We want a window cleaning robot for people at home who have big panes they can't safely reach from outside. It clings to upright glass from one side only, drives itself over the pane, wets it and wipes it. Think 40,000 a year. It sits in the lower middle of the market, so cost matters a lot, but people have to trust it ten floors up. It must work in framed windows and on frameless glass, where it has to notice the edge and turn back by itself. Along a frame it should wipe to within 5 mm.

Keep it within 270 x 270 mm and 100 mm off the glass, not counting cord and rope, and under 2 kg with water in. It carries 50 ml of water in total and should wet the next strip whichever way it works across the window. Straight up the glass I want at least 60 mm/s. The cloth has to come off by hand for the wash, and one person should be able to take the robot off the window with one hand.

The mains adapter is already chosen: 24 V, 3 A, 72 W, with a right-angle 5.5 x 2.5 mm barrel plug. If the power goes, the robot must stay put for at least 20 minutes and sound an alarm. As a last resort it hangs on our 4 mm safety rope, and whatever the rope is tied to has to take 800 N. How you make it and who supplies it is up to you.

The designer's answer:

**What has to hold 2 kg on wet glass**

I size everything for the full 2 kg, so 20 N of weight. Holding from one side rules out magnets and leaves suction. The question is what grips.

Two spinning cloth discs that both wipe and drive would be the simplest machine. In 270 mm they can be 135 mm each, 28,600 mm² together. At 2.8 kPa that is 80 N. On damp cloth I dare count on a friction of 0.3, so 24 N of grip against 20 N. On a reserve supply at 1.6 kPa it drops to 14 N and the robot slides. I separate the jobs instead: a square cloth ring seals and wipes, and two rubber tracks inside it grip.

The suction space in the ring is 155 x 186 mm, or 28,800 mm². Pressure falls to nothing across the cloth, which adds about half the ring's area, so roughly 42,000 mm² works. At 2.8 kPa that gives 117 N.

The cloth must not take much of this. If it took half, its drag at a friction of 0.8 would be 47 N; with the weight that is 67 N, against 47 N of grip. So the pad sits on a plate that floats 1.5 mm each way on four springs of 1.8 N, sealed to the chassis by a silicone lip. I estimate 22 N on the pad and 4 N on the edge probes. The tracks keep 91 N, or 73 N of grip at 0.8, against 20 N of weight and 18 N of drag.

The pad is 4 mm of microfibre pile on 2 mm of airtight foam, with hook-and-loop tape to peel it off. A land on the plate presses on the foam, so no air passes through the tape.

**Air**

A 72 mm closed impeller at 20,000 rpm has a tip speed of 75 m/s. Half of density times speed squared is 3.4 kPa, which leaves something for grille and slots. It stands in the middle on a brushless motor, draws through 37 holes of 3 mm, and blows out through slots in the tail. Vanes on its back pull cooling air through the motor. Impeller and shroud are glass-filled nylon, welded together, then balanced on the motor.

**Climbing, and staying put without power**

Each track is an 18 mm T5 timing belt with glass cords and a silicone tread cured on its back. The wheels have 20 teeth, so a turn moves the belt 100 mm. Climbing takes 38 N, or 19 N a track at 15.9 mm radius: 0.3 N m.

An in-line gear motor would be the usual choice, but from the drive axle it would reach into the fan's scroll. Its gears could also let the weight turn a dead motor. I lay the motor along the track and use a worm of 40:1, then a planetary stage of 4.5:1. The motor's 6 mN m through 180:1 at an estimated 32 % gives 0.35 N m, with 0.72 at the current limit. At 8,000 rpm the wheel does 44 rpm, so 74 mm/s. A turn on the spot needs about 0.44 N m, a quarter over the continuous rating, but a turn of 90° lasts only 1.6 s at full speed, and 8 s at the slow pace kept near an edge.

The worm's lead angle is 2.9°, and at a friction of 0.08 the friction angle is just under 5°. It locks, and lets go only below a friction of about 0.047. A 7 mm worm of module 0.5 would give 0.43 N m, but at its 4.1° it lets go below about 0.067, and grease and the fan's shaking both push it that way. So I make the worm 9 mm at module 0.45, which keeps the 40:1 and the distance between the axes. The robot hangs on it when the power goes, so before release it must be tried with the fan running. The worm is brass; its wheel, the carrier and the track wheels are acetal, and the planets nylon.

The tracks stand inside the suction space, so each runs in a closed acetal well, sealed on a foam gasket in the chassis. Four screws hold each well, two of them at mid-length, where the chassis would otherwise sag off its gasket.

**Edges and frames**

A pressure sensor alone notices a missing edge only when the hold is already going. I put a sprung plunger at each corner, 115 mm out both ways. It rests on the glass with 0.9 N. Past an edge it drops 3 mm and its flag leaves a light barrier. A 30° cone under plunger and roller lets it ride back up.

At most 9 mm past the edge it is down. Ahead, 27 mm of pad then still separates the edge from the opening, which is 0.36 s at full speed. Sideways, in a turn, there are only 11 mm. So the controller holds the tracks to 15 mm/s in a turn, unless it has found every edge nearby to be out of the corners' reach. The corners then move sideways at 23 mm/s, and the 11 mm last 0.48 s.

Round each plunger runs a 15 mm nylon roller. The four rollers set the overall 245 mm and stand 1.5 mm proud of the chassis ears, so apart from the rope's knot at the tail they alone touch a frame. The pad is 239 mm wide and leaves 3 mm at the frame.

**Water, supply and the last resort**

A pump would need tubes and valves for 50 ml. I use a 25 ml tank on each side, with a perforated piezo disc in its wall, tilted 15° toward the glass. A felt wick feeds the disc whichever way up the robot is. The nozzle on the side of the next strip sprays.

A 14.8 V, 500 mAh lithium pack keeps the fan going at 15,000 rpm. At an estimated 13 W, 7.4 Wh last about 34 minutes. Suction falls to about 1.6 kPa, or 67 N; less some 22 N on pad and probes, 45 N stay on the tracks, 36 N of grip against 20 N. Tipping off takes 45 N x 43 mm = 1.9 N m, against 20 N at about 30 mm, 0.6 N m. A buzzer, not in the model yet, is to sit over eight holes in the chassis, outside the suction space.

The rope passes round a 6 mm steel pin held in a boss of the chassis below and of the shell above. Taking the reactions at mid-seat, 800 N puts about 500 N on the lower boss and bends the pin to about 212 MPa. The lower seat sees 500 N / 36 mm² = 14 MPa.

**Making and building it**

At 40,000 a year nearly all the plastic is injection moulded: ABS for chassis, shell, covers and tanks, with main walls of 2 mm (1.5 mm in the tanks) and draft of mostly 1° outside and 0.6° on ribs. Gaskets are die-cut foam, seals pressed silicone. Worms are turned. Motors, timing belts, pins, battery and screws are bought.

The handle has a scoop in each side and must pull 120 N off the glass if someone forgets to stop the fan. It is screwed to the dome with two screws, of which the front one takes about 100 N when the pull is in the middle, and the dome to the shell's roof with four screws, 30 N each. A collar and twelve ribs stiffen the roof.

Track units, fan and tanks are built first and screwed to the chassis from above. The probes go in from below, each held up until its flag is on. Board, leads and battery follow. Leads passing a drive motor lie in a hook moulded on its housing, clear of the encoder's magnet. The lead to the button has a spare loop, so the top can be laid beside the chassis. For service the pad peels off, and six shell screws are reached through holes in the pad plate.

**Check against the brief**

- Size: met, 245 x 245 x 90 mm within 270 x 270 x 100 mm.
- Mass: about 1.6 kg with water against 2 kg, met on estimate; to be weighed.
- Speed: met, 74 mm/s at rated motor speed, where 60 are asked.
- Water: capacity met, 2 x 25 ml. There is one nozzle on each side; how well the mist covers the next strip is to be tested.
- Wiping to 5 mm: met along straight frames at 3 mm, taken nose or side first. Tail first, the rope's knot can hold the robot off a frame deeper than about 20 mm, so the steering brings it to every frame nose or side first, which costs extra turns. In each window corner a triangle with legs of about 30 mm stays unwiped, because the probes need that room. Question to the buyer: may these corners stay unwiped?
- Cloth off by hand: met, it peels off its hook-and-loop tape without a tool.
- One-hand removal: met with the fan off, when the hand carries only about 16 N. Against full suction it takes 120 N, and the dome's rim then lifts by an estimated 1.6 mm; to be tested.
- Frameless edges: to be tested, above all turns.
- 20 minutes without mains: about 34 on paper; to be tested with an aged battery, and with the greased worm under the fan's shaking. Alarm: the buzzer is still to be added, then tested against the fan's noise.
- Rope at 800 N: the pin holds, with 212 MPa against a tensile strength of about 400 MPa for the softest steel that ISO 2338 allows (125 HV); ABS bosses to be tested.
- Adapter: plug fits. Running draws about 2 A. Fan, tracks, charger and electronics all at their limits would want 3.6 A, so the controller measures the total and holds it to 2.8 A: it stops the charger first, then throttles the tracks. The fan at its limit of 2.1 A and the electronics at 0.2 A leave them 0.5 A. That is less than the 0.6 A at their rating, but climbing takes only 0.3 of the 0.35 N m, so about 0.5 A. That leaves no margin, and a turn at full speed would want about 0.75 A, so in both the tracks may have to slow down; the climbing speed with the fan at its limit is to be measured.
- Cost: not costed; parts, moulds and assembly must be priced at 40,000 a year before release.

The weakest assumption is friction. Climbing fails below about 0.29, and hanging on the battery, by the tracks alone, below 0.44, so soapy glass needs trials. The leak through damp pile is also unmeasured.

design.py (build123d, millimetres) builds the pieces and their assembly, and ends with product, the parts list, where each made piece names the folder of its shop programs. Part 1 of 3:

FILE: design.py
"""Square window cleaning robot: it holds on by suction, drives on two tracks and sprays from both sides.

The pieces are laid out in the robot's own frame: x along the handle toward the button, y across, z away from
the glass. ON_PANE hangs that frame on the upright pane, button upward. Mouldings are drawn with their pull along z.
"""

import functools
import math

from build123d import *


BODY, HEIGHT = 245, 90
WALL, THIN, LIP = 2, 1.5, 1  # of the housings; of ribs and small pieces; of the rims round inset covers
DRAFT, LOW_DRAFT = 1, 0.6
PLAY, SEAM = 0.2, 0.1  # between mouldings that slide or nest; round inset covers
SCAR = 0.5  # room for a gate's scar where it would rub or wedge
UP, DOWN = (Align.CENTER, Align.CENTER, Align.MIN), (Align.CENTER, Align.CENTER, Align.MAX)

# Thread-forming screws, 2.9 and 2.2: pilot hole, clearance hole, boss
BIG, BIG_PILOT, BIG_CLEAR, BIG_BOSS = 2.9, 2.3, 3.2, 6
SMALL, SMALL_PILOT, SMALL_CLEAR, SMALL_BOSS = 2.2, 1.75, 2.5, 4.8
SCREW_HEAD = {BIG: (5.5, 2.4), SMALL: (4.2, 1.8)}

# Pad and its floating plate
PILE_T, BACKING_T, TAPE_T = 4, 2, 1  # the backing is airtight closed-cell foam; hook and loop close to 2 together
PAD_W, PAD_CORNER, PAD_R, BINDING_T, BINDING_H = 239, 23, 12, 1, 3.6
PLATE_Z, PLATE_T, PLATE_W = PILE_T + BACKING_T + 2 * TAPE_T, 2.2, 240
PLATE_TOP = PLATE_Z + PLATE_T
OPENING_L, OPENING_W, OPENING_R = 155, 186, 8  # the suction space
PLATE_DROP, PLATE_RISE = 1.5, 1.5  # for a matted pad and for a new one
# Lip seal and land lie over one another in the middle of the pad, so that the vacuum neither lifts the plate nor loads it much.
SEAL, SEAL_GROOVE, SEAL_FOOT = (179, 197, 14), (3, 2.6), 3.4  # centre line; the groove's width and depth; the foot that is pressed into it
SEAL_REACH, SEAL_ROOT, SEAL_TIP = 4.5, 1.2, 0.2  # the tapered lip as moulded rises outward at 45 degrees, and meets the deck over the whole travel
LAND_W, LAND_H, DRIVER_HOLE = 6, 2 * TAPE_T + 0.5, 7  # the land that seals on the pad's backing; holes that reach the shell's screws
GUIDES = [(sx * 105, sy * 70) for sx in (1, -1) for sy in (1, -1)]  # spring towers
GUIDE_D, GUIDE_Z, TOWER_D, TOWER_BORE, TOWER_ROOF = 5.8, 14.5, 17, 13.4, 27
HAT_D, HAT_BORE, HAT_Z, GUIDE_HEAD = 12, 9, GUIDE_Z + PLATE_DROP, 8
PLATE_SPRING = dict(wire=0.55, outer=9, active_coils=4, free_length=15, fitted_length=TOWER_ROOF - HAT_Z - THIN)

# Chassis and shell
DECK_Z, DECK_TOP = 13, 15
DECK_RIBS, DECK_RIB_Z = (18, 44, 70), 5  # across the suction space, on both sides of the inlet
SHELL_W, SHELL_R, CREASE_Z, CREASE_R = 241, 18, 43, 1.2
SHOULDER = [(224, 202, 15, 45.7), (206, 160, 12, 47.2)]  # length, width, corner radius and height of the slope
TOP_L, TOP_W, TOP_BOW, TOP_R = 239, 168, 700, 36  # the raised centre at its foot: bowed sides, round corners
CROWN_Z, CROWN_ALONG, CROWN_ACROSS = 68, 1100, 480  # top of the white covers' surface, and its two radii
ROOF_Z, ROOF_HOLE = 51, 90  # the shell's roof under the covers
ROOF_COLLAR_Z, ROOF_RIBS, ROOF_RIB_END, ROOF_RIB_GAP = 62, 12, 78, 0.6  # a collar and ribs under the dome carry the handle's pull
SHELL_SCREWS = [(0, 111), (0, -111), *[(sx * 111, sy * 54) for sx in (1, -1) for sy in (1, -1)]]
WELL_D, WELL_BORE, WELL_TOP = 10, 6.6, 33
SHELL_LIP, RIB_T, RIB_H = (180, 3), 1.2, 1.2  # length and height of the lips inside the shell's foot; ribs
CRESCENT_TIP, CRESCENT_SCREWS = 44, [(100, 0), (72, 68), (72, -68)]
COVER_INSET, HANDLE_FOOT = LIP + 0.35, 64  # the white covers' edge inside the raised centre's foot; the handle's lowest level
DOME_Z, DOME_R, DOME_EDGE, GUTTER_R, RIM_LEAN = 70, 243, 81.5, 5, 10
DOME_SPRUE = 3  # in the middle, under the handle
DOME_SCREWS = [(sx * 40, sy * 40) for sx in (1, -1) for sy in (1, -1)]
FILLER_X, FILLER_Y, FILLER_L, FILLER_W, FILLER_R, FILLER_Z, FILLER_SLOPE, FILLER_D = 82, 92, 41, 17, 4, 44.3, 4, 9
FILLER_NECK, FILLER_SQUEEZE, FILLER_VENT, FILLER_GASKET = 12, 0.2, 0.5, (18, 2)
NAIL_R, NAIL_GAP = 4, 0.9  # the notch at the end of a filler's recess, and the gap under the plug's lip
SOCKET_AT, SOCKET_Z = (-75, -92), 44.8
ROPE_X, ROPE_PIN, ROPE_WINDOW, ROPE_Z, NICHE_R = -110.5, (6, 35), (18, 12), 27, 7.5  # rope eye
ROPE_D, KNOT_X, KNOT_TURNS = 4, -140, 3
VENTS, VENT_PITCH, VENT, VENT_Z = 5, 4.4, (3.2, 12), 23  # slots in the tail wall: exhaust on one side, cooling air in on the other

# Handle and button
HANDLE_L, HANDLE_W, HANDLE_ARCH, HANDLE_TAPER = 95, 29, 320, 4
SCOOP_L, SCOOP_TOP, SCOOP_R, SCOOP_DEEP = 63, 85.3, 9, 4
HANDLE_SCREWS, HANDLE_SEAT, HANDLE_PEGS, PEG_D = [(-32, 0, 65), (6, 0, 67)], 73, [(-41, 0), (38, 6)], 3
CAP_SPINE, CAP_RIB_L, CAP_RIB_Z = (-42, 21), 14, 81  # a rib along the cap, and one across at each of its bosses
BUTTON_X, BUTTON_D, BUTTON_TOP, RING_D, RING_TOP, RING_SEAT, FLANGE_T = 31, 10, 88.6, 15, 88.2, 85.2, 1.2
TACT_W, TACT_H, TACT_BODY, TACT_KNOB, TACT_SPAN, TACT_ROWS, TACT_TRAVEL = 6, 5, 3.5, 3.5, 9, 4.5, 0.25
BOARD_T = 1.6
BUTTON_Z, BUTTON_PLAY = RING_SEAT - 2 * FLANGE_T, 0.5  # the end of its stem, and its free way to the switch
BUTTON_BOARD, BUTTON_BOARD_Z = (25, 15, 6), BUTTON_Z - BUTTON_PLAY - TACT_H - BOARD_T
BUTTON_BOARD_HOLES, BUTTON_LEAD, LEAD_HOLE = [(-9, 0), (9, 0)], (BUTTON_X, 0), 8
BUTTON_SPRING = dict(wire=0.4, outer=5.4, active_coils=4, free_length=10, fitted_length=BUTTON_TOP - THIN - BUTTON_BOARD_Z - BOARD_T - TACT_BODY)

# Corner probes: x runs inward along the diagonal
ROLLER_D, ROLLER_TOP, ROLLER_SEAT, EAR_D = 15, 11.8, 4.6, 12  # the ear over a roller stands back, so that only the roller meets a frame
PROBE_AT = (BODY - ROLLER_D) / 2
CORNERS = [Pos(sx * PROBE_AT, sy * PROBE_AT) * Rot(Z=math.degrees(math.atan2(-sy, -sx))) for sx in (1, -1) for sy in (1, -1)]
POST_D, POST_BORE, POST_TOP, COLLAR_TOP = 9.4, 7, 25, 15.8
POST_RING, POST_RING_AT = (2.6, 1.2), Plane((-0.5, 0.5 - POST_D / 2, 19.5), x_dir=(1, 0, 0), z_dir=(0, -1, 0))  # the small ring in its flank
ROD, ROD_R, ROD_PLAY, FOOT_D, FOOT_T, PROBE_DROP, PROBE_RISE = 4.4, 0.6, 0.3, 9, 3, 3, 1  # the rod is square, and can't turn
# A dropped probe rides back onto the glass on the cones of roller and foot; the roller's hangs lower, by more than its end play.
TIP_R, RAMP, RAMP_STEP = 0.4, 30, 0.4
BUSH_D, BUSH_FLANGE, BUSH_TOP, BUSH_PRESS = 7.4, 9.4, 6, 0.08  # the roller's journal, whose flange keeps it on and seats the spring
SLEEVE_D, SLEEVE_Z = 7.6, BUSH_TOP + PROBE_RISE + PLAY  # the rod's guide reaches down into the roller
FLAG_Z, FLAG_L, FLAG_H, FLAG_T, FLAG_SOCKET = COLLAR_TOP + PROBE_DROP, 11.5, 3.5, 2, 0.8
POST_ROOF = FLAG_Z + FLAG_T + SCREW_HEAD[SMALL][1] + PROBE_RISE
BARRIER, BARRIER_X, BARRIER_SLOT, BARRIER_SCREW = (12, 12, 5), 7, 3, 15.5  # light barrier
PROBE_SPRING = dict(wire=0.45, outer=9.2, active_coils=4, free_length=13.5, fitted_length=DECK_Z - BUSH_TOP)

# Track units: origin on the drive axle, x toward the idler, y away from the glass, z inboard
TRACK_Y, AXLE_Z, BELT_W = 75, 19, 18
BELT_PITCH, BELT_TEETH, WHEEL_TEETH, BELT_TOOTH, TREAD = 5, 54, 20, (2.6, 1.7, 1.2), (1.6, 1)  # T5 teeth; tread grooves
BELT_BACK, BELT_TAKE_UP = 1, 0.2  # the corded back under the tread; the wider centres take up the bores' play and tension it
WHEELBASE = (BELT_TEETH - WHEEL_TEETH) * BELT_PITCH / 2 + BELT_TAKE_UP
WHEEL_D, WHEEL_GROOVE, WHEEL_BORE, WHEEL_FLANGE, WHEEL_FLANGE_T = 31, (3.3, 2.1, 1.5), 24, 34, 1.2
WHEEL_RIBS, WHEEL_RIB_T, WHEEL_SPIGOT = 4, 1.4, 3
WHEEL_END, WELL_SIDE, WELL_R, WELL_RIM = BELT_W / 2 + 0.3, 11, 19.8, -13.5  # the well is too close for the belt's teeth to jump
TRACKS = [Rot(Z=turn) * Location(Plane((-WHEELBASE / 2, TRACK_Y, AXLE_Z), x_dir=(1, 0, 0), z_dir=(0, -1, 0))) for turn in (0, 180)]
PIN_D, PIN_BORE, DRIVE_PIN_L, IDLER_PIN_L, HUB_D = 3, 3.15, 45, 26, 6.5
MODULE, PRESSURE_ANGLE, BACKLASH = 0.5, 20, 0.1
WORM_MODULE = 0.45  # with the worm's thick core it makes the lead flat enough to lock
SUN_TEETH, PLANET_TEETH, RING_TEETH, WORM_WHEEL_TEETH, PLANETS = 12, 15, 42, 40, 3
ORBIT_R, PLANET_RATIO = MODULE * (SUN_TEETH + PLANET_TEETH) / 2, 1 + RING_TEETH / SUN_TEETH
JOURNAL_D, SQUARE, SQUARE_END, CARRIER_D, PLANET_PIN, PLANET_BORE = 10, 7, -2, 18.6, 3.5, 3.75
SUN_RELIEF_D = 5.5  # in the carrier's face, clears the gates' scars on the sun's end
GEAR_FLOOR = WELL_SIDE + WALL
PLANET_Z, RING_END, SEPARATOR_T, SPLIT_Z, WORM_WHEEL_Z, WORM_WHEEL_END = 15.5, 20, 1, 26, 21.2, 29.3  # the separator passes under the worm
BARREL_R, GEAR_WALL, GEAR_ROOF = 11.8, 1.6, 31.5
WORM_PITCH_D, WORM_L, WORM_NECK, WORM_COLLAR, WORM_WHEEL_FACE = 9, 10, (5.4, 2.5), 4.5, 3.2
SET_SCREW, SET_SCREW_L, SET_SCREW_Z, SHAFT_FLAT = 2, 3, -WORM_L / 2 - WORM_NECK[1] - WORM_COLLAR / 2, 0.5  # the flat's distance from the axis
WORM_Y, WORM_LEAD = (WORM_PITCH_D + WORM_MODULE * WORM_WHEEL_TEETH) / 2, math.pi * WORM_MODULE
MOTOR_D, MOTOR_FLATS, MOTOR_L, MOTOR_NOSE, MOTOR_SHAFT, MOTOR_X, MOTOR_RPM = 24.4, 18.4, 37, (6.4, 1.7), 2, -15.5, 8000  # size 290 can
MOTOR = Location(Plane((MOTOR_X, WORM_Y, SPLIT_Z), x_dir=(0, 1, 0), z_dir=(1, 0, 0)))
MOTOR_ROOM, WORM_ROOM, SADDLES = MOTOR_D + 1.2, (8, 5.5), [MOTOR_X - 6.5, MOTOR_X - MOTOR_L + 5.5]
ENCODER_D, ENCODER_Z = 18, -MOTOR_L - 3.6
GEAR_SCREWS = [((-24, -3.8), (-24, -0.2)), ((12.4, 13), (8.6, 13)), ((-57, 26), (-53.3, 26))]  # screw, and its tie to the wall
COVER_SCREWS = [(WHEELBASE / 2 - 13, 0), (WHEELBASE / 2 + 13, 0)]
END_SCREW_R, END_SCREW_TURN = WELL_R + WALL + THIN, 55  # one more screw beside each axle holds the cover on its pin
END_SCREWS = [tuple(Vector(x, 0) + Vector(0, END_SCREW_R).rotate(Axis.Z, side * END_SCREW_TURN))[:2] for x, side in ((0, 1), (WHEELBASE, -1))]
HOOK_X, HOOK_Y = -42, WORM_Y + MOTOR_ROOM / 2 + GEAR_WALL + PLAY  # a hook on the motor's wall keeps passing leads off the encoder
HOOK_W, HOOK_H, HOOK_MOUTH, HOOK_L = 4, 2, 1, 6
LUG_OUT, LUG_Y, LUG_T, LUG_W = 27, -3, 2.2, 9
SIDE_LUG_X, SIDE_LUG_Y, SIDE_LUG_OUT = WHEELBASE / 2, 5, 18.5  # one on the housing and one on its cover
TROUGH_L, TROUGH_W, TROUGH_Z, BAY_L, BAY_Y = 148, 29.4, 4.5, 50, 39.5
BELT_SLOT = (WHEELBASE + 30, 2 * WELL_SIDE - PLAY, 2)
GASKET_T, GASKET_FIT = 1.5, 1  # foam as cut and as squeezed

# Fan
IMPELLER_HUB, EYE_COLLAR, BLADE_SWEEP, FAN_RIBS, FAN_COLLAR = 7.5, (1.2, 1), (0, 22, 36), 6, 2.5  # the sweep: degrees at a blade's root, middle and tip
IMPELLER_D, EYE_D, BLADES, BLADE_T, SHROUD_Z, SHROUD_T, BLADE_TOP, BLADE_LAP = 72, 37.4, 9, 1.4, 17, 1.6, 24.6, 0.5
VOLUTE_R, VOLUTE_OFF, MOUTH_R, DUCT_W, DUCT_END = 40, 1.5, 44, 22, -116.2
DUCT_GASKET, DUCT_LEAD_IN = (30, 18.5, 3), 1.5  # closes the duct against the tail wall
DUCT_Y = DUCT_W / 2 - MOUTH_R
FAN_ROOF, FAN_SCREWS = 29.5, [(11, 45), (37.5, -30.5), (-88, -50), (-46, -16)]
FAN_MOTOR_D, FAN_MOTOR_L, FAN_NOSE, FAN_SHAFT, FAN_MOTOR_SCREWS, FAN_RPM = 36, 30, 13, 3.17, [(12.5, 0), (-12.5, 0)], 20000
MOTOR_VENT, MOTOR_VENT_R, MOTOR_VENT_TURNS = (7, 3), 12, (60, 120, 240, 300)  # air ways through the motor and the roof under it
BACK_VANES, BACK_VANE_H, BALANCE_RIM = (17, 29), 2, (1.5, 0.8)  # vanes that draw the motor's cooling air; stock for balancing
HUB_Z, HUB_TOP, FAN_FLAT, CLIP = SHROUD_Z + 1, FAN_ROOF - 0.65, 2.7, (2.3, 6, 0.6)  # the shaft across its flat; DIN 6799 E-clip
SOUND_HOLES, SOUND_AT, SOUND_HOLE = (2, 4), (110, 20), 2.5  # for the buzzer, outside the suction space
GRILLE_HOLE, GRILLE_PITCH, GRILLE_RINGS, INLET_D = 3, 4.4, 3, 33

# Sprays: the tank is drawn for the +y side
NOZZLE_X, NOZZLE_Z, NOZZLE_TILT = 58, 29, 15
FUNNEL_AT, FUNNEL, NOZZLE_MOUTH = (54.5, 26.4), (10, 9), 8  # the opening in the side wall, and its half axes
TANK = [(30, 91), (74.5, 91), (74.5, 81), (102, 81), (102, 96), (90, 108), (30, 108)]  # 25 ml
TANK_Y, TANK_TOP, TANK_SCREWS = TANK[-1][1], 39.5, [(24, 100), (108, 86.5)]
SEAL_BEAD, SEAL_SQUEEZE, SEAL_ROOM = (5.2, 6.8), 0.4, 0.15  # the radii of a nozzle seal's bead
WICK, WICK_T = [(32, 96, 92.7, 97), (80, 84, 83, 97)], 3  # felt strips that reach the tank's far corners
FUNNEL_BOSS_AT, LEAD_NOTCH = (-0.7, 1.2), Rot(Z=-45)  # in the nozzle's frame
DISC_D, DISC_T, DISC_SEAL_D, DISC_SEAL_FLATS, DISC_SEAL_L, NOZZLE_SCREW = 13.8, 0.8, 17, 16, 6, 13

# Electrics
MAIN_BOARD, MAIN_BOARD_AT = (64, 78, 3), (82, 8, 20)
MAIN_BOARD_HOLES = [(sx * 28, sy * 35) for sx in (1, -1) for sy in (1, -1)]
PLUGS = {"supply": (-27, -26), "battery": (-27, -15.5), "fan": (-27, -2.5), "button": (-27, 11.5), "left motor": (-16.5, 34),
         "right motor": (-16.5, -34), "left nozzle": (-5, 34), "right nozzle": (-5, -34), "left rear probe": (4, 34),
         "right rear probe": (4, -34), "left front probe": (13.5, 34), "right front probe": (13.5, -34), "pressure": (-26, 25)}  # on the main board
PLUG_TOP = MAIN_BOARD_AT[2] + BOARD_T + 7
NIPPLE_AT, NIPPLE = (34, 48), (3.2, 1.2, 22)
BATTERY_FENCE = 12
CELL_D, BATTERY_L, BATTERY_AT, BATTERY_PAD = 14.6, 53, (-72, 7, 17.6), (40, 22, 6)  # four 14500 cells
SOCKET_NECK, SOCKET_FLATS, SOCKET_L, SOCKET_FLANGE, SOCKET_NUT = 12, 11, 14, (13.8, 2), (14, 4.3)  # 5.5 x 2.5 barrel socket
BARREL_D, BARREL_PIN, BARREL_L = 5.5, 2.45, 9.5
PLUG_D, PLUG_H, PLUG_TAIL_Z, PLUG_TAIL_L, CORD_D = 11, 25, 18.5, 28, 3.8

PANE, PANE_T, HANGS_AT = (400, 520), 4, 240  # the glass that it works on
ON_PANE = Location(Plane((0, 0, HANGS_AT), x_dir=(0, 0, 1), z_dir=(1, 0, 0)))


def level(z):
    return Plane.XY.offset(z)


def lean(height, angle=DRAFT):
    """How far a wall of that height leans."""
    return abs(height) * math.tan(math.radians(angle))


def extrude_drafted(amount, angle=DRAFT, mode=Mode.ADD):
    """Extrudes the last sketch along z, with its walls leaning in toward the far end."""
    solids = []
    for prism in extrude(amount=amount, dir=(0, 0, 1), mode=Mode.PRIVATE).solids():
        box = prism.bounding_box()
        root = Plane(box.min) if amount > 0 else Plane(box.max, z_dir=(0, 0, -1))
        solids.append(prism.draft([face for face in prism.faces() if abs(face.normal_at().Z) < 0.5], root, angle))
    add(solids, mode=mode)


def post(d, root, tip, mode=Mode.ADD):
    """A round boss or cored hole at each location, d across at its tip and drafted toward its root."""
    radii = [d / 2 + lean(tip - root, LOW_DRAFT), d / 2]
    with Locations((0, 0, (root + tip) / 2)):
        Cone(*(radii if tip > root else radii[::-1]), abs(tip - root), mode=mode)


def rod(d, z0, z1, mode=Mode.ADD):
    """A plain cylinder from z0 to z1 at each location."""
    with Locations((0, 0, (z0 + z1) / 2)):
        Cylinder(d / 2, abs(z1 - z0), mode=mode)


def bore(d, z0, z1):
    rod(d, z0, z1, Mode.SUBTRACT)


def pilot(d, mouth, floor):
    """A pin's or screw's hole with a lead-in at its mouth; a deep one is drafted."""
    if abs(floor - mouth) > 3 * d:
        post(d - 2 * lean(floor - mouth, LOW_DRAFT), mouth, floor, Mode.SUBTRACT)
    else:
        bore(d, mouth, floor)
    radii = [d / 2 + 0.3, d / 2 - 0.1]
    with Locations((0, 0, mouth + math.copysign(0.2, floor - mouth))):
        Cone(*(radii if floor > mouth else radii[::-1]), 0.4, mode=Mode.SUBTRACT)


def gate_flat(r):
    """A flat on the -x side, which keeps the scar of the gate within r of the origin."""
    split(bisect_by=Plane.YZ.offset(SCAR - r))


def span(x0, x1, y0, y1, mode=Mode.ADD):
    """A rectangle between two corners."""
    with Locations(((x0 + x1) / 2, (y0 + y1) / 2)):
        Rectangle(abs(x1 - x0), abs(y1 - y0), mode=mode)


def turned(*points, mode=Mode.ADD):
    """Revolves a profile of (radius, z) corners about z; a third number rounds that corner."""
    with BuildSketch(Plane.XZ, mode=Mode.PRIVATE) as profile:
        Polygon(*[p[:2] for p in points], align=None)
        for r, z, radius in (p for p in points if len(p) == 3):
            fillet(profile.vertices().sort_by_distance((r, z, 0))[0], radius)
    revolve(profile.sketch.faces(), Axis.Z, mode=mode)


# ---- Shell, covers and handle

def top_outline(inset, z):
    """The raised centre in plan."""
    with BuildSketch(level(z)) as outline:
        Rectangle(TOP_L - 2 * inset, 2 * TOP_W)
        for side in (1, -1):
            with Locations((0, side * (TOP_W / 2 - TOP_BOW))):
                Circle(TOP_BOW - inset, mode=Mode.INTERSECT)
        fillet([v for v in outline.vertices() if abs(v.X) > TOP_L / 3 and abs(v.Y) > TOP_W / 3], TOP_R - inset)
    return outline.sketch


@functools.cache
def crown(drop):
    """All that lies under the doubly curved top, lowered by drop."""
    with BuildPart() as solid:
        with BuildSketch(Plane.YZ):
            with Locations((0, CROWN_Z - CROWN_ACROSS)):
                Circle(CROWN_ACROSS - drop, align=Align.CENTER)
            span(-BODY * 0.55, BODY * 0.55, 0, HEIGHT, Mode.INTERSECT)
        revolve(axis=(axis := Axis((0, 0, CROWN_Z - CROWN_ALONG), (0, 1, 0))), revolution_arc=18)
    return solid.part.rotate(axis, -9)


def crown_height(x, y):
    return CROWN_Z - x * x / (2 * CROWN_ALONG) - y * y / (2 * CROWN_ACROSS)


@functools.cache
def over_dome(drop):
    """All that lies over the dome and inside its gutter's rim, lowered by drop."""
    slope, rim = math.asin(DOME_EDGE / DOME_R), math.radians(RIM_LEAN)
    ball = lambda r, angle: Vector(r * math.sin(angle), DOME_Z - DOME_R + r * math.cos(angle))
    gutter, gutter_r = ball(DOME_R + GUTTER_R, slope), GUTTER_R + drop
    foot = gutter + Vector(math.cos(rim), -math.sin(rim)) * gutter_r
    brim = foot + Vector(math.sin(rim), math.cos(rim)) * 15
    with BuildPart() as solid:
        with BuildSketch(Plane.XZ):
            with BuildLine():
                ThreePointArc(*[ball(DOME_R - drop, slope * k / 2) for k in range(3)])
                ThreePointArc(ball(DOME_R - drop, slope), gutter - Vector(0, gutter_r), foot)
                Polyline(foot, brim, (0, brim.Y), ball(DOME_R - drop, 0))
            make_face()
        revolve(axis=Axis.Z)
    return solid.part.rotate(Axis.Z, 90)


@functools.cache
def under_dome(rise):
    """All that lies under the middle of the dome, raised by rise."""
    with BuildPart() as solid:
        with BuildSketch(Plane.XZ):
            with Locations((0, DOME_Z - DOME_R)):
                Circle(DOME_R + rise)
            span(0, DOME_EDGE, 0, HEIGHT, Mode.INTERSECT)
        revolve(axis=Axis.Z)
    return solid.part


@functools.cache
def shell_body(inset, top):
    """The shell as a solid, inset from its skin and with its raised centre ending at top."""
    with BuildPart() as body:
        with BuildSketch(level(DECK_TOP)):
            RectangleRounded(SHELL_W - 2 * inset, SHELL_W - 2 * inset, SHELL_R - inset)
        extrude_drafted(CREASE_Z - inset - DECK_TOP)
        width, radius = SHELL_W - 2 * lean(CREASE_Z - inset - DECK_TOP), SHELL_R - lean(CREASE_Z - inset - DECK_TOP)
        for length, across, corner, z in [(width, width, radius, CREASE_Z), *SHOULDER]:
            with BuildSketch(level(z - inset)):
                RectangleRounded(length - 2 * inset, across - 2 * inset, corner - inset)
        loft()
        if not inset:
            fillet([e for e in body.edges() if abs(e.center().Z - CREASE_Z) < 0.01], CREASE_R)
        add(top_outline(inset, CREASE_Z - 2 * WALL))
        extrude_drafted(top - CREASE_Z + 2 * WALL)
    return body.part


def corner_notches(reach):
    """The shell's openings for the probe posts."""
    with BuildPart() as notches:
        with BuildSketch(Plane.YZ.offset(-reach)):
            Trapezoid(POST_D + 3 * PLAY, POST_TOP + PLAY - DECK_Z, 90 - DRAFT, align=(Align.CENTER, Align.MIN))
        extrude(amount=2 * reach)
    return [corner * Pos(Z=DECK_Z) * notches.part for corner in CORNERS]


@functools.cache
def funnel(side):
    """The cone that leads from the nozzle out through the side wall."""
    with BuildPart() as cone:
        with BuildSketch(Plane.XZ.offset(-side * (SHELL_W / 2))):
            with Locations(FUNNEL_AT):
                Ellipse(*FUNNEL)
        with BuildSketch(Plane.XZ.offset(-side * (TANK_Y + DISC_SEAL_L + 0.8))):
            with Locations((NOZZLE_X, NOZZLE_Z)):
                Circle(NOZZLE_MOUTH / 2 + PLAY)
        loft()
    return cone.part


def tail_openings(outside):
    """The rope's window and the air slots, from outside through the tail wall."""
    with BuildPart() as openings:
        with BuildSketch(Plane.YZ.offset(-SHELL_W / 2 + WALL + 1)):
            with Locations((0, ROPE_Z)):
                RectangleRounded(*ROPE_WINDOW, 4)
            with Locations((DUCT_Y, VENT_Z), (-DUCT_Y, VENT_Z)), GridLocations(VENT_PITCH, 0, VENTS, 1):
                SlotOverall(VENT[1], VENT[0], rotation=90)
        extrude(amount=-WALL - 1 - outside)
    return openings.part


def filler_recesses(grow, z):
    """The recesses of both filler plugs in plan, each with a notch for a finger nail."""
    with BuildSketch(level(z)) as recesses:
        with Locations((FILLER_X, FILLER_Y), (FILLER_X, -FILLER_Y)):
            RectangleRounded(FILLER_L + 2 * grow, FILLER_W + 2 * grow, FILLER_R + grow)
            with Locations((-FILLER_L / 2, 0)):
                Circle(NAIL_R + grow)
    return recesses.sketch


def make_shell():
    fillers = [(FILLER_X, FILLER_Y), (FILLER_X, -FILLER_Y)]
    roof_top = ROOF_Z + WALL
    with BuildPart() as room:
        add(shell_body(WALL, ROOF_Z))
        add(filler_recesses(WALL, ROOF_Z - 1))  # floors under the filler plugs
        extrude_drafted(FILLER_Z - WALL - ROOF_Z + 1, mode=Mode.SUBTRACT)
        with Locations(SOCKET_AT):
            post(SOCKET_FLANGE[0] + 6, ROOF_Z - 1, SOCKET_Z - WALL, Mode.SUBTRACT)
        with Locations(*SHELL_SCREWS):
            post(BIG_BOSS, roof_top, WELL_TOP, Mode.SUBTRACT)
        with Locations((ROPE_X, 0)):
            post(ROPE_PIN[0] + 2 * WALL, roof_top, ROPE_Z + ROPE_WINDOW[1] / 2 + 1, Mode.SUBTRACT)
        with BuildSketch(level(roof_top)):  # a rib ties the rope's boss to the wall
            span(-SHELL_W / 2, ROPE_X, -THIN / 2 - PLAY, THIN / 2 + PLAY)
        extrude_drafted(WELL_TOP + 3 - roof_top, LOW_DRAFT, Mode.SUBTRACT)
    with BuildPart() as ribs:
        with BuildSketch(level(roof_top)):
            Circle(ROOF_HOLE / 2 + THIN)
            with PolarLocations(0, ROOF_RIBS):
                span(ROOF_HOLE / 2 - THIN, ROOF_RIB_END, -THIN / 2, THIN / 2)
            Circle(ROOF_HOLE / 2, mode=Mode.SUBTRACT)
        extrude_drafted(ROOF_COLLAR_Z - roof_top, LOW_DRAFT)
        add(over_dome(WALL + ROOF_RIB_GAP), mode=Mode.SUBTRACT)
    with BuildPart() as shell:
        add(shell_body(0, CROWN_Z))
        add(crown(0), mode=Mode.INTERSECT)
        add(room.part, mode=Mode.SUBTRACT)
        add(top_outline(WALL + PLAY, CROWN_Z))  # the tray under the covers
        extrude_drafted(roof_top - CROWN_Z, mode=Mode.SUBTRACT)
        ledge = extrude(top_outline(COVER_INSET, roof_top), amount=HEIGHT, mode=Mode.PRIVATE)
        add(ledge - crown(WALL), mode=Mode.SUBTRACT)
        add(over_dome(WALL), mode=Mode.SUBTRACT)
        bore(ROOF_HOLE, ROOF_Z - 1, roof_top + 1)
        add(ribs.part)
        with Locations(*DOME_SCREWS):
            bore(BIG_CLEAR, ROOF_Z - 1, roof_top + 1)
        with PolarLocations(0, 2), Locations(*CRESCENT_SCREWS):
            bore(SMALL_CLEAR, ROOF_Z - 1, roof_top + 1)
        for x, y in SHELL_SCREWS:
            with Locations((x, y)):
                pilot(BIG_PILOT, WELL_TOP, ROOF_Z if abs(y) < TOP_W / 2 else CREASE_Z - 0.5)
        with Locations((ROPE_X, 0)):
            pilot(ROPE_PIN[0] + PLAY, ROPE_Z + ROPE_WINDOW[1] / 2 + 1, DECK_TOP + ROPE_PIN[1] + PLAY)
        extrude(filler_recesses(PLAY, FILLER_Z), amount=4, mode=Mode.SUBTRACT)
        with Locations(*fillers):
            bore(FILLER_NECK + 3 * PLAY, CREASE_Z - 2, FILLER_Z + 1)
        with Locations(SOCKET_AT):
            bore(SOCKET_FLANGE[0] + 1.5, SOCKET_Z, SOCKET_Z + 4)
        with BuildSketch(level(SOCKET_Z + 1)):  # two flats keep the socket from turning
            with Locations(SOCKET_AT):
                Circle((SOCKET_NECK + PLAY) / 2)
                Rectangle(2 * SOCKET_NECK, SOCKET_FLATS + PLAY, mode=Mode.INTERSECT)
        extrude(amount=-2 * WALL, mode=Mode.SUBTRACT)
        add([*corner_notches(POST_D / 2), funnel(1), funnel(-1), tail_openings(1)], mode=Mode.SUBTRACT)
    return shell.part


def make_crescent():
    with BuildPart() as crescent:
        extrude(top_outline(COVER_INSET + SEAM, ROOF_Z), amount=HEIGHT)
        add(crown(0), mode=Mode.INTERSECT)
        add([crown(WALL), over_dome(WALL + SEAM)], mode=Mode.SUBTRACT)
        split(bisect_by=Plane.YZ.offset(CRESCENT_TIP))
        for x, y in CRESCENT_SCREWS:
            with Locations((x, y)):
                post(SMALL_BOSS, crown_height(x, y) - WALL / 2, ROOF_Z + WALL)
                pilot(SMALL_PILOT, ROOF_Z + WALL, crown_height(x, y) - WALL - PLAY)
    return crescent.part


def make_dome():
    with BuildPart() as dome:
        add(over_dome(WALL))
        with Locations(*DOME_SCREWS):
            post(BIG_BOSS, DOME_Z, ROOF_Z + WALL)
        for x, y, seat in HANDLE_SCREWS:
            with Locations((x, y)):
                rod(BIG_BOSS + 1, seat, DOME_Z)
        add(over_dome(0), mode=Mode.SUBTRACT)
        with BuildPart(mode=Mode.PRIVATE) as trim:  # the rim follows the white covers, the sides the shell
            add(top_outline(0, CREASE_Z - 2 * WALL))
            extrude_drafted(HEIGHT / 2)
            with BuildPart(mode=Mode.PRIVATE) as above:
                rod(TOP_L, ROOF_Z, HEIGHT)
                bore(1.5 * DOME_EDGE, ROOF_Z, HEIGHT)
                add(crown(0), mode=Mode.SUBTRACT)
            add(above.part, mode=Mode.SUBTRACT)
        add(trim.part, mode=Mode.INTERSECT)
        with Locations(*DOME_SCREWS):
            pilot(BIG_PILOT, ROOF_Z + WALL, ROOF_Z + WALL + 8.3)
        for d, places in ((BIG_CLEAR, [p[:2] for p in HANDLE_SCREWS]), (PEG_D + PLAY, HANDLE_PEGS), (LEAD_HOLE, [BUTTON_LEAD])):
            with Locations(*places):
                bore(d, ROOF_Z, HEIGHT)
    return dome.part


def arch_height(x):
    return HEIGHT - x * x / (2 * HANDLE_ARCH)


@functools.cache
def arch(drop):
    """All that lies under the handle's arched top, lowered by drop."""
    with BuildPart() as solid:
        with BuildSketch(Plane.XZ):
            with Locations((0, HEIGHT - HANDLE_ARCH)):
                Circle(HANDLE_ARCH - drop)
            span(-HANDLE_L, HANDLE_L, 0, 2 * HEIGHT, Mode.INTERSECT)
        extrude(amount=HANDLE_W, both=True)
    return solid.part


def scoops(grow):
    """The finger scoops in both sides of the handle."""
    flank = Plane((0, HANDLE_W / 2 - SCOOP_DEEP - grow, SCOOP_TOP + grow), x_dir=(-1, 0, 0), z_dir=(0, 1, -lean(1)))
    with BuildPart() as scoop:
        with BuildSketch(flank) as outline:
            Trapezoid(SCOOP_L + 2 * grow + 2 * lean(30, 2), 30, 88, align=(Align.CENTER, Align.MAX))
            fillet(outline.vertices().group_by(Axis.Y)[-1], SCOOP_R + grow)
        extrude(amount=HANDLE_W / 2)
        floor = scoop.faces().sort_by(Axis.Y)[0]
        fillet(floor.edges().sort_by(Axis.Z)[1:], SCOOP_DEEP - 0.5 + grow)
    return [scoop.part, scoop.part.rotate(Axis.Z, 180)]


@functools.cache
def handle_body(inset):
    with BuildPart() as body:
        for z in (HANDLE_FOOT - WALL, HEIGHT + 1):
            with BuildSketch(level(z)):
                taper = (z - arch_height(HANDLE_L / 2) + WALL) * lean(1, HANDLE_TAPER)
                SlotOverall(HANDLE_L + 2 * (taper - inset), HANDLE_W - 2 * (inset + lean(HEIGHT + 1 - z)))
        loft(ruled=True)
        add([*scoops(inset), under_dome(inset)], mode=Mode.SUBTRACT)
    return body.part


def make_handle():
    board_posts = [(BUTTON_X + x, y) for x, y in BUTTON_BOARD_HOLES]
    seats = [p[:2] for p in HANDLE_SCREWS]
    with BuildPart() as room:
        add(handle_body(WALL))
        with Locations(*seats):
            post(BIG_BOSS + 1, HANDLE_FOOT, HANDLE_SEAT, Mode.SUBTRACT)
        with Locations(*board_posts):
            post(SMALL_BOSS, HANDLE_FOOT, BUTTON_BOARD_Z, Mode.SUBTRACT)
    with BuildPart() as handle:
        add(handle_body(0))
        add(arch(0), mode=Mode.INTERSECT)
        add(room.part, mode=Mode.SUBTRACT)
        with BuildSketch(level(HANDLE_SEAT)):  # the ledge for the cap
            SlotOverall(HANDLE_L - 2 * LIP, HANDLE_W - 2 * LIP)
        add(extrude(amount=HEIGHT, mode=Mode.PRIVATE) - arch(WALL), mode=Mode.SUBTRACT)
        for x, y in HANDLE_PEGS:
            with Locations((x, y, DOME_Z - (x * x + y * y) / (2 * DOME_R))):
                rod(PEG_D, -WALL, 1)
        with Locations(*seats):
            bore(BIG_CLEAR, HANDLE_FOOT, HANDLE_SEAT)
        with Locations(*board_posts):
            pilot(SMALL_PILOT, BUTTON_BOARD_Z, BUTTON_BOARD_Z - 5.8)
        with Locations(BUTTON_LEAD):
            bore(LEAD_HOLE, HANDLE_FOOT, HANDLE_SEAT)
        bore(DOME_SPRUE + 1, HANDLE_FOOT, HANDLE_SEAT)  # clears the scar of the dome's sprue
    return handle.part


def make_handle_cap():
    bosses = [p[:2] for p in HANDLE_SCREWS]
    with BuildPart() as under:
        add(arch(WALL))
        with Locations(*bosses):
            post(BIG_BOSS, HEIGHT, HANDLE_SEAT, Mode.SUBTRACT)
        with BuildSketch(level(HEIGHT)):
            span(*CAP_SPINE, -THIN / 2, THIN / 2)
            with Locations(*bosses):
                Rectangle(THIN, CAP_RIB_L)
        extrude_drafted(CAP_RIB_Z - HEIGHT, LOW_DRAFT, Mode.SUBTRACT)
        with BuildSketch(level(RING_SEAT)):  # the ring's collar, and the spine's end that runs into it
            with Locations((BUTTON_X, 0)):
                Circle(RING_D / 2 + RIB_T)
            span(CAP_SPINE[1] - LIP, BUTTON_X, -RIB_T / 2, RIB_T / 2)
        extrude(amount=HEIGHT - RING_SEAT, mode=Mode.SUBTRACT)
    with BuildPart() as cap:
        with BuildSketch(level(DOME_Z)):
            SlotOverall(HANDLE_L - 2 * (LIP + SEAM), HANDLE_W - 2 * (LIP + SEAM))
        extrude(amount=HEIGHT)
        add(arch(0), mode=Mode.INTERSECT)
        add(under.part, mode=Mode.SUBTRACT)
        for x, y in bosses:
            with Locations((x, y)):
                pilot(BIG_PILOT, HANDLE_SEAT, arch_height(x) - WALL + PLAY)
        with Locations((BUTTON_X, 0)):
            bore(RING_D + PLAY, DOME_Z, HEIGHT + 1)
        gate_flat(HANDLE_L / 2 - LIP)  # widens the seam at the tail end
    return cap.part


def make_light_ring():
    inner, outer, top = BUTTON_D / 2 + PLAY, RING_D / 2, RING_TOP - RING_SEAT
    with BuildPart() as ring:
        turned((inner, -FLANGE_T), (outer + 1, -FLANGE_T), (outer + 1, 0), (outer, 0), (outer, top, 0.4), (inner, top, 0.4))
    return ring.part


def make_button():
    """Origin: the end of its stem."""
    r, top = BUTTON_D / 2, BUTTON_TOP - BUTTON_Z
    with BuildPart() as button:
        turned((0, 0), (1.2, 0), (1.3, top - THIN), (r - 1.3, top - THIN), (r - 1.2, 0), (r + 1.5, 0), (r + 1.5, FLANGE_T), (r, FLANGE_T),
               (r - lean(top), top, 0.8), (0, top))
    return button.part


def make_filler_plug():
    """Origin: the floor of its recess; the flap slopes down toward +y, as the shoulder does."""
    neck = TANK_TOP - FILLER_Z
    with BuildPart() as plug:
        with BuildSketch():
            RectangleRounded(FILLER_L, FILLER_W, FILLER_R)
        extrude(amount=4)
        slope = Plane((0, 0, 2.4), x_dir=(1, 0, 0), z_dir=(0, lean(1, FILLER_SLOPE), 1))
        split(bisect_by=slope, keep=Keep.BOTTOM)
        fillet(plug.faces().sort_by(Axis.Z)[-1].edges(), 0.6)
        with BuildSketch(slope):
            SlotOverall(FILLER_L * 0.6, 4)
        extrude(amount=-0.6, mode=Mode.SUBTRACT)
        with GridLocations(FILLER_L, 0, 2, 1):  # a lip at each end, under which a nail peels the flap up
            bore(2 * NAIL_R, 0, NAIL_GAP)
        r = FILLER_D / 2
        turned((r - THIN, 0), (r - THIN, neck - 1.5), (r - 0.7, neck - 1.5), (r + 0.2, neck - 0.4), (r, neck), (r, 0))
        bore(FILLER_VENT, 0, 4)  # lets air in as the water is used, and is too fine to drip
    return plug.part


# ---- Pad, floating plate and chassis

def pad_outline(inset):
    """The pad in plan, cut back at the corners for the probes."""
    with BuildSketch() as outline:
        Rectangle(PAD_W - 2 * inset, PAD_W - 2 * inset)
        chamfer(outline.vertices(), PAD_CORNER - inset * (2 - math.sqrt(2)))
        fillet(outline.vertices(), PAD_R - inset)
    return outline.sketch


def opening(grow, z):
    """The suction space in plan."""
    with BuildSketch(level(z)) as outline:
        RectangleRounded(OPENING_L + 2 * grow, OPENING_W + 2 * grow, OPENING_R + grow)
    return outline.sketch


def seal_line(grow, z):
    """What lies inside the seal's centre line, grown outward."""
    with BuildSketch(level(z)) as outline:
        RectangleRounded(SEAL[0] + 2 * grow, SEAL[1] + 2 * grow, SEAL[2] + grow)
    return outline.sketch


def make_pad_pile():
    with BuildPart() as pile:
        extrude(pad_outline(0) - opening(THIN + PLAY, 0), amount=PILE_T)
    return pile.part


def make_pad_backing():
    with BuildPart() as backing:
        extrude(pad_outline(BINDING_T) - opening(THIN + PLAY, 0), amount=BACKING_T)
    return backing.part


def make_pad_binding():
    """The knitted tape that is sewn round the pad's edge; its folds are drawn as one bead"""
    with BuildPart() as binding:
        extrude(pad_outline(0), amount=BINDING_H)
        fillet(binding.edges().filter_by(Plane.XY), BINDING_T - PLAY)
        extrude(pad_outline(BINDING_T), amount=BINDING_H, mode=Mode.SUBTRACT)
    return binding.part


def make_tape():
    with BuildPart() as tape:
        extrude(pad_outline(WALL) - seal_line(LAND_W / 2 + 2, 0), amount=TAPE_T)
        with Locations(*GUIDES):
            bore(HAT_BORE + 1, 0, TAPE_T)
        with Locations(*SHELL_SCREWS):
            bore(DRIVER_HOLE, 0, TAPE_T)
    return tape.part


def plate_outline(inset, z):
    with BuildSketch(level(z)) as outline:
        RectangleRounded(PLATE_W - 2 * inset, PLATE_W - 2 * inset, SHELL_R)
        with Locations(*CORNERS):
            Circle(ROLLER_D / 2 + 1 + inset, mode=Mode.SUBTRACT)
    return outline.sketch


def make_pad_plate():
    groove_w, groove_h = SEAL_GROOVE
    with BuildPart() as plate:
        extrude(plate_outline(0, PLATE_Z), amount=PLATE_T)
        skirt = THIN + 2 * PLAY  # an upstand runs inside the chassis' rim, and closes the gap under it
        extrude(plate_outline(skirt, PLATE_TOP) - plate_outline(skirt + RIB_T, PLATE_TOP), amount=RIB_H)
        with BuildSketch(level(PLATE_TOP)):  # a rim round the opening, and ribs outside the seal
            add(opening(THIN, 0))
            with GridLocations(2 * GUIDES[0][0], 0, 2, 1):
                Rectangle(RIB_T, 2 * GUIDES[0][1])
            with GridLocations(0, 2 * SHELL_SCREWS[0][1], 1, 2):
                Rectangle(OPENING_L + 2 * SHELL_R, RIB_T)
        extrude(amount=RIB_H)
        add(seal_line(LAND_W / 2, PLATE_Z) - seal_line(-LAND_W / 2, PLATE_Z))  # the land, so that no air passes through the hook-and-loop tape
        extrude_drafted(-LAND_H)
        add(opening(THIN, PLATE_Z))  # the collar that locates the pad
        extrude_drafted(PILE_T - PLATE_Z)
        add(opening(0, PILE_T))
        extrude_drafted(DECK_Z - PILE_T, mode=Mode.SUBTRACT)
        extrude(seal_line(groove_w / 2, PLATE_TOP) - seal_line(-groove_w / 2, PLATE_TOP), amount=-groove_h, mode=Mode.SUBTRACT)
        with Locations(*SHELL_SCREWS):
            bore(DRIVER_HOLE, PLATE_Z, DECK_Z)
        with Locations(*GUIDES):  # hats that ride on the chassis' guide posts
            post(HAT_D, PLATE_TOP, HAT_Z + THIN)
            post(HAT_BORE, PLATE_Z, HAT_Z, Mode.SUBTRACT)
            bore(GUIDE_D + 2.5 * PLAY, HAT_Z, HAT_Z + THIN)
    return plate.part


def make_plate_seal():
    """Drawn as moulded, with z = 0 on the plate: the deck bends the lip down, and the room's air presses it against the deck."""
    foot, floor = SEAL_FOOT / 2, -SEAL_GROOVE[1]
    flank = [(foot - 0.5, floor), (foot, floor + 0.8), (foot, 0)]
    lip = [(foot + SEAL_REACH, SEAL_REACH), (foot + SEAL_REACH - SEAL_TIP, SEAL_REACH + SEAL_TIP), (foot - SEAL_ROOT, 0)]
    with BuildPart() as seal:
        with BuildSketch(Plane.XZ):
            with Locations((SEAL[0] / 2, 0)):
                Polygon(*flank, *lip, *[(-x, z) for x, z in flank[::-1]], align=None)
        sweep(path=seal_line(0, 0).wire())
    return seal.part


def make_spring(wire, outer, fitted_length, **winding):
    with BuildPart() as spring:
        rod(outer, 0, fitted_length)
        bore(outer - 2 * wire, 0, fitted_length)
    return spring.part


def troughs(grow, z):
    """The two sunken beds of the track units in plan, each with a bay for its gearbox."""
    half, outer = TROUGH_L / 2 + grow, TRACK_Y + TROUGH_W / 2 + grow
    with BuildSketch() as trough:
        span(-half, half, outer - TROUGH_W - 2 * grow, outer)
        span(-half, BAY_L - TROUGH_L / 2 + grow, BAY_Y - grow, outer)
        corners = trough.vertices().sort_by_distance((0, 0, 0))
        fillet(corners[0], 9 + grow)  # clear of the fan
        fillet(trough.vertices().sort_by_distance((BAY_L - TROUGH_L / 2 + grow, outer - TROUGH_W - 2 * grow, 0))[0], 4 - grow)
        fillet([v for v in trough.vertices() if abs(abs(v.X) - half) < 0.01], 3 + grow)
    with BuildSketch(level(z)) as both:
        with PolarLocations(0, 2):
            add(trough.sketch)
    return both.sketch


def grille_holes():
    return [(0, 0)] + [tuple(Vector(ring * GRILLE_PITCH, 0).rotate(Axis.Z, 60 * k / ring))[:2] for ring in range(1, GRILLE_RINGS + 1) for k in range(6 * ring)]


TRACK_SCREWS = [(sx * (WHEELBASE / 2 + LUG_OUT), sy * TRACK_Y) for sx in (1, -1) for sy in (1, -1)]
SIDE_LUG_SCREWS = [tuple((track * Pos(SIDE_LUG_X, SIDE_LUG_Y, side * SIDE_LUG_OUT)).position)[:2] for track in TRACKS for side in (1, -1)]
BOARD_SCREWS = [(MAIN_BOARD_AT[0] + x, MAIN_BOARD_AT[1] + y) for x, y in MAIN_BOARD_HOLES]
LID_SCREWS = [(x, side * y) for side in (1, -1) for x, y in TANK_SCREWS]

def make_chassis():
    inside = SHELL_W / 2 - WALL - PLAY
    battery_x, battery_y, battery_z = BATTERY_AT
    with BuildPart() as chassis:
        with BuildSketch(level(DECK_Z)):  # the deck, with an ear over each roller
            RectangleRounded(SHELL_W - 2 * PLAY, SHELL_W - 2 * PLAY, SHELL_R)
            with Locations(*CORNERS):
                Circle(EAR_D / 2)
        extrude(amount=WALL)
        rim_z = PLATE_TOP + PLATE_RISE  # the rim that stops the pad plate
        extrude(plate_outline(0, rim_z), amount=DECK_Z - rim_z)
        extrude(plate_outline(THIN, rim_z), amount=DECK_Z - rim_z, mode=Mode.SUBTRACT)
        add(troughs(WALL, DECK_Z))
        extrude_drafted(TROUGH_Z - WALL - DECK_Z)
        with BuildSketch(level(DECK_Z)):  # ribs from trough to trough carry the vacuum
            with Locations(*[(side * x, 0) for x in DECK_RIBS for side in (1, -1)]):
                Rectangle(THIN, 2 * TRACK_Y - TROUGH_W - WALL)
        extrude_drafted(DECK_RIB_Z - DECK_Z, LOW_DRAFT)
        add(troughs(0, DECK_TOP))
        extrude_drafted(TROUGH_Z - DECK_TOP, mode=Mode.SUBTRACT)
        with BuildSketch(level(TROUGH_Z)):
            with GridLocations(0, 2 * TRACK_Y, 1, 2):
                RectangleRounded(*BELT_SLOT)
        extrude(amount=-WALL, mode=Mode.SUBTRACT)
        with BuildSketch(level(DECK_TOP)):  # lips that locate the shell, and the inlet's collar
            with PolarLocations(inside - THIN / 2, 4):
                Rectangle(THIN, SHELL_LIP[0])
            with Locations((-inside, DUCT_Y)):
                Rectangle(4 * THIN, DUCT_GASKET[0] + 2, mode=Mode.SUBTRACT)
            Circle(INLET_D / 2 + THIN)
            Circle(INLET_D / 2, mode=Mode.SUBTRACT)
        extrude(amount=SHELL_LIP[1])
        with BuildSketch(level(DECK_TOP)):  # the battery's bed
            with Locations((battery_x, battery_y)), GridLocations(BATTERY_L / 2, 0, 2, 1):
                Rectangle(THIN, 2 * CELL_D + 2)
        extrude(amount=battery_z - DECK_TOP)
        with BuildSketch(level(DECK_TOP)):  # its fence
            with Locations((battery_x, battery_y)):
                RectangleRounded(BATTERY_L + 2 * (THIN + PLAY), 2 * (CELL_D + THIN + PLAY), 1 + THIN)
                RectangleRounded(BATTERY_L + 2 * PLAY, 2 * (CELL_D + PLAY), 1, mode=Mode.SUBTRACT)
        extrude_drafted(BATTERY_FENCE, LOW_DRAFT)
        with BuildSketch(level(DECK_TOP)):  # the niche behind the rope's pin
            for grow, mode in ((THIN + PLAY, Mode.ADD), (0, Mode.SUBTRACT)):
                with Locations((ROPE_X - NICHE_R, 0)):
                    SlotCenterToCenter(2 * NICHE_R, 2 * (NICHE_R + grow), mode=mode)
            span(-BODY, -inside + 0.5, -BODY, BODY, Mode.SUBTRACT)
        extrude_drafted(ROPE_Z + ROPE_WINDOW[1] / 2 - DECK_TOP, LOW_DRAFT)
        with BuildSketch(level(DECK_TOP)):  # ribs tie the pin's boss to the niche and to the lip
            span(-inside + THIN / 2, ROPE_X + NICHE_R + THIN / 2, -WALL / 2, WALL / 2)
            span(ROPE_X - WALL / 2, ROPE_X + WALL / 2, -NICHE_R - THIN / 2, NICHE_R + THIN / 2)
        extrude_drafted(ROPE_Z - ROPE_WINDOW[1] / 2 - DECK_TOP, LOW_DRAFT)
        with Locations((ROPE_X, 0)):
            post(ROPE_PIN[0] + 2.5 * WALL, DECK_TOP, ROPE_Z - ROPE_WINDOW[1] / 2)
            pilot(ROPE_PIN[0] + SEAM, ROPE_Z - ROPE_WINDOW[1] / 2, DECK_TOP)
        with Locations(*GUIDES):  # towers for the pad plate's springs
            post(TOWER_D, DECK_TOP, TOWER_ROOF + WALL)
            post(TOWER_BORE, DECK_Z, TOWER_ROOF, Mode.SUBTRACT)
            post(GUIDE_D, TOWER_ROOF, GUIDE_Z)
            pilot(BIG_PILOT, GUIDE_Z, TOWER_ROOF)
        with Locations(*SHELL_SCREWS):  # wells for the shell's screws
            post(WELL_D, DECK_TOP, WELL_TOP)
            post(WELL_BORE, DECK_Z, WELL_TOP - WALL, Mode.SUBTRACT)
            bore(BIG_CLEAR, DECK_Z, WELL_TOP)
        for places, root, top in ((TRACK_SCREWS, TROUGH_Z, AXLE_Z + LUG_Y), (SIDE_LUG_SCREWS, DECK_TOP, AXLE_Z + SIDE_LUG_Y),
                                  (FAN_SCREWS, DECK_TOP, FAN_ROOF), (LID_SCREWS, DECK_TOP, TANK_TOP)):
            with Locations(*places):
                post(BIG_BOSS, root, top)
                pilot(BIG_PILOT, top, root)
        with Locations(*BOARD_SCREWS):
            post(SMALL_BOSS, DECK_TOP, MAIN_BOARD_AT[2])
            pilot(SMALL_PILOT, MAIN_BOARD_AT[2], DECK_TOP - 0.6)
        with Locations(*CORNERS):  # the probes' guides, and seats for their light barriers
            rod(POST_BORE - PLAY, DECK_TOP, COLLAR_TOP)
            post(SLEEVE_D, DECK_Z, SLEEVE_Z)
            add(probe_rod(ROD_PLAY, COLLAR_TOP), mode=Mode.SUBTRACT)
            with Locations((BARRIER_SCREW, 0)):
                post(BIG_BOSS, DECK_TOP, POST_ROOF - BARRIER[2])
                rod(SMALL_BOSS, rim_z, DECK_Z)
                pilot(SMALL_PILOT, POST_ROOF - BARRIER[2], rim_z)
        with Locations(NIPPLE_AT):  # for the pressure sensor's tube
            post(NIPPLE[0], DECK_TOP, NIPPLE[2])
            bore(NIPPLE[1], DECK_Z, NIPPLE[2])
        with Locations(*grille_holes()):
            bore(GRILLE_HOLE, DECK_Z, DECK_TOP)
        with Locations(SOUND_AT), GridLocations(GRILLE_PITCH, GRILLE_PITCH, *SOUND_HOLES):
            bore(SOUND_HOLE, DECK_Z, DECK_TOP)
    return chassis.part


# ---- Corner probes

def ramp(r, step=0.0):
    """A point of the cone under a probe."""
    return r, lean(r - TIP_R, RAMP) - step


@functools.cache
def probe_rod(grow, top):
    """A probe's square rod from its foot up to top, wider by grow; its faces are square to the robot's sides."""
    with BuildPart() as square:
        with BuildSketch(level(FOOT_T)):
            RectangleRounded(ROD + grow, ROD + grow, ROD_R + grow / 2, rotation=45)
        extrude_drafted(top - FOOT_T, LOW_DRAFT)
    return square.part


def make_probe_plunger():
    foot, top = FOOT_D / 2, FLAG_Z + FLAG_SOCKET
    with BuildPart() as plunger:
        turned((0, 0), (TIP_R, 0, 1.2), ramp(foot), (foot, FOOT_T), (0, FOOT_T))
        gate_flat(foot)  # on the outward side, which no edge of the glass meets
        add(probe_rod(0, top))
        pilot(SMALL_PILOT, top, FOOT_T)
    return plunger.part


def make_probe_bush():
    r, flange, under = BUSH_D / 2, BUSH_FLANGE / 2, ROLLER_SEAT + PLAY
    with BuildPart() as bush:
        turned((0, FOOT_T), (r - 0.3, FOOT_T), (r, FOOT_T + 0.3), (r, under), (flange, under), (flange, BUSH_TOP), (0, BUSH_TOP))
        add(probe_rod(-BUSH_PRESS, BUSH_TOP), mode=Mode.SUBTRACT)
        gate_flat(flange)
    return bush.part


def make_probe_flag():
    """Its socket clocks it on the rod."""
    with BuildPart() as flag:
        rod(POST_BORE - 2 * PLAY, 0, FLAG_T)
        with BuildSketch(Plane.XZ):
            span(0, FLAG_L, 0, FLAG_T)
            span(BARRIER_X, FLAG_L, 0, FLAG_H)
        extrude(amount=THIN / 2, both=True)
        with Locations((0, 0, -FLAG_Z)):
            add(probe_rod(SEAM, FLAG_Z + FLAG_SOCKET), mode=Mode.SUBTRACT)
        bore(SMALL_CLEAR, 0, FLAG_T)
    return flag.part


def make_roller():
    r, hole, foot, cup = ROLLER_D / 2, (BUSH_D + ROD_PLAY) / 2, FOOT_D / 2 + PLAY, BUSH_FLANGE / 2 + ROD_PLAY
    with BuildPart() as roller:
        turned((hole, FOOT_T), (foot, FOOT_T), ramp(foot, RAMP_STEP), (*ramp(r - lean(ROLLER_TOP - FOOT_T), RAMP_STEP), 0.3), (r, ROLLER_TOP),
               (cup + lean(ROLLER_TOP - ROLLER_SEAT), ROLLER_TOP), (cup, ROLLER_SEAT), (hole, ROLLER_SEAT))
    return roller.part


def post_room():
    """The room in a probe post for the flag and the light barrier."""
    with BuildPart() as room:
        with BuildSketch(level(DECK_TOP)):
            Circle(POST_BORE / 2 + lean(POST_ROOF - DECK_TOP, LOW_DRAFT))
            span(0, BARRIER_X, -BARRIER_SLOT / 2, BARRIER_SLOT / 2)
            span(BARRIER_X - PLAY, BARRIER_X + BARRIER[0] + 1, -POST_D, POST_D)
        extrude_drafted(POST_ROOF - DECK_TOP, LOW_DRAFT)
    return room.part


def make_probe_post():
    with BuildPart() as hood:
        with BuildSketch(level(DECK_TOP)):
            SlotCenterPoint(((BARRIER_X + BARRIER[0] - POST_D / 2) / 2, 0), (0, 0), POST_D)
        extrude_drafted(POST_TOP - DECK_TOP, LOW_DRAFT)
        fillet(hood.faces().sort_by(Axis.Z)[-1].edges(), 0.8)
        add(post_room(), mode=Mode.SUBTRACT)
        with BuildSketch(POST_RING_AT):
            Circle(POST_RING[0] / 2)
            Circle(POST_RING[1] / 2, mode=Mode.SUBTRACT)
        extrude(amount=1, mode=Mode.SUBTRACT)
        with Locations((BARRIER_SCREW, 0)):
            bore(SMALL_CLEAR, POST_ROOF, POST_TOP)
    return hood.part


def make_light_barrier():
    with BuildPart() as barrier:
        with BuildSketch():
            span(BARRIER_X, BARRIER_X + BARRIER[0], -BARRIER[1] / 2, BARRIER[1] / 2)
            span(BARRIER_X, FLAG_L + 0.5, -BARRIER_SLOT / 2, BARRIER_SLOT / 2, Mode.SUBTRACT)
            with Locations((BARRIER_SCREW, 0)):
                Circle(SMALL_CLEAR / 2, mode=Mode.SUBTRACT)
        extrude(amount=-BARRIER[2])
    return barrier.part


# ---- Track units

def gear_outline(teeth, thinning=BACKLASH / 2, addendum=1.0, dedendum=1.25, round_root=False, module=MODULE):
    """Involute teeth with one on +x; each flank is the arc through three points of its involute."""
    pitch_r, pressure = module * teeth / 2, math.radians(PRESSURE_ANGLE)
    base, root, tip = pitch_r * math.cos(pressure), pitch_r - dedendum * module, pitch_r + addendum * module
    involute = lambda angle: math.tan(angle) - angle
    half = lambda r: (math.pi * module / 2 - thinning) / (2 * pitch_r) + involute(pressure) - involute(math.acos(min(base / r, 1)))
    polar = lambda r, angle: (r * math.cos(angle), r * math.sin(angle))
    start, step, edges = pitch_r - module if round_root else max(base, root), 2 * math.pi / teeth, []
    for middle in (k * step for k in range(teeth)):
        for side in (-1, 1):
            edges.append(Edge.make_three_point_arc(*[polar(r, middle + side * half(r)) for r in (start, (start + pitch_r + tip) / 3, tip)]))
            if root < base and not round_root:
                edges.append(Edge.make_line(*[polar(r, middle + side * half(r)) for r in (root, base)]))
        edges.append(Edge.make_line(polar(tip, middle - half(tip)), polar(tip, middle + half(tip))))
        if round_root:
            edges.append(Edge.make_three_point_arc(polar(start, middle + half(start)), polar(root, middle + step / 2), polar(start, middle + step - half(start))))
        else:
            edges.append(Edge.make_line(polar(root, middle + half(root)), polar(root, middle + step - half(root))))
    outline = Face(Wire(edges))
    return outline if outline.normal_at().Z > 0 else -outline


def well_outline(grow):
    """The belt's well seen from the side: round over both wheels, open toward the glass."""
    with BuildSketch() as outline:
        span(-WELL_R - grow, WHEELBASE + WELL_R + grow, WELL_RIM, WELL_R + grow)
        fillet(outline.vertices().group_by(Axis.Y)[-1], WELL_R + grow)
    return outline.sketch


def motor_room(grow):
    span(MOTOR_X - MOTOR_L - SEAM - grow, MOTOR_X + SEAM + grow, WORM_Y - MOTOR_ROOM / 2 - grow, WORM_Y + MOTOR_ROOM / 2 + grow)


def gear_room(grow):
    """The room of the worm wheel and the worm."""
    Circle(BARREL_R + grow)
    span(MOTOR_X + WALL - grow, WORM_ROOM[0] + grow, WORM_Y - 2 * WORM_ROOM[1] - grow, WORM_Y + WORM_ROOM[1] + grow)


def screw_ears(grow=0.0):
    for screw, tie in GEAR_SCREWS:
        with Locations(screw):
            Circle(SMALL_BOSS / 2 + grow)
        SlotCenterPoint((Vector(screw) + Vector(tie)) / 2, screw, WALL + 2 * grow)


def lead_hook():
    """Its mouth faces away from the encoder, and takes one core at a time."""
    back, front, arm = HOOK_X - HOOK_W / 2, HOOK_X + HOOK_W / 2, HOOK_Y + HOOK_H
    span(back - RIB_T, back, HOOK_Y - LIP, arm + RIB_T)
    span(back, front, arm, arm + RIB_T)
    span(front, front + RIB_T, HOOK_Y + HOOK_MOUTH, arm + RIB_T)


def motor_seat():
    """Cuts the cradle that the housing and the gear cover close round the motor's can; the flats keep it from turning."""
    with BuildPart() as can:
        rod(MOTOR_D, WALL - MOTOR_L, -WALL)
        Box(2 * MOTOR_D, MOTOR_FLATS, 3 * MOTOR_L, mode=Mode.INTERSECT)
    with Locations(MOTOR):
        add(can.part, mode=Mode.SUBTRACT)
        bore(MOTOR_NOSE[0] + PLAY, 0, WALL + 1)
        bore(ENCODER_D - 2, -MOTOR_L - 4, -MOTOR_L)
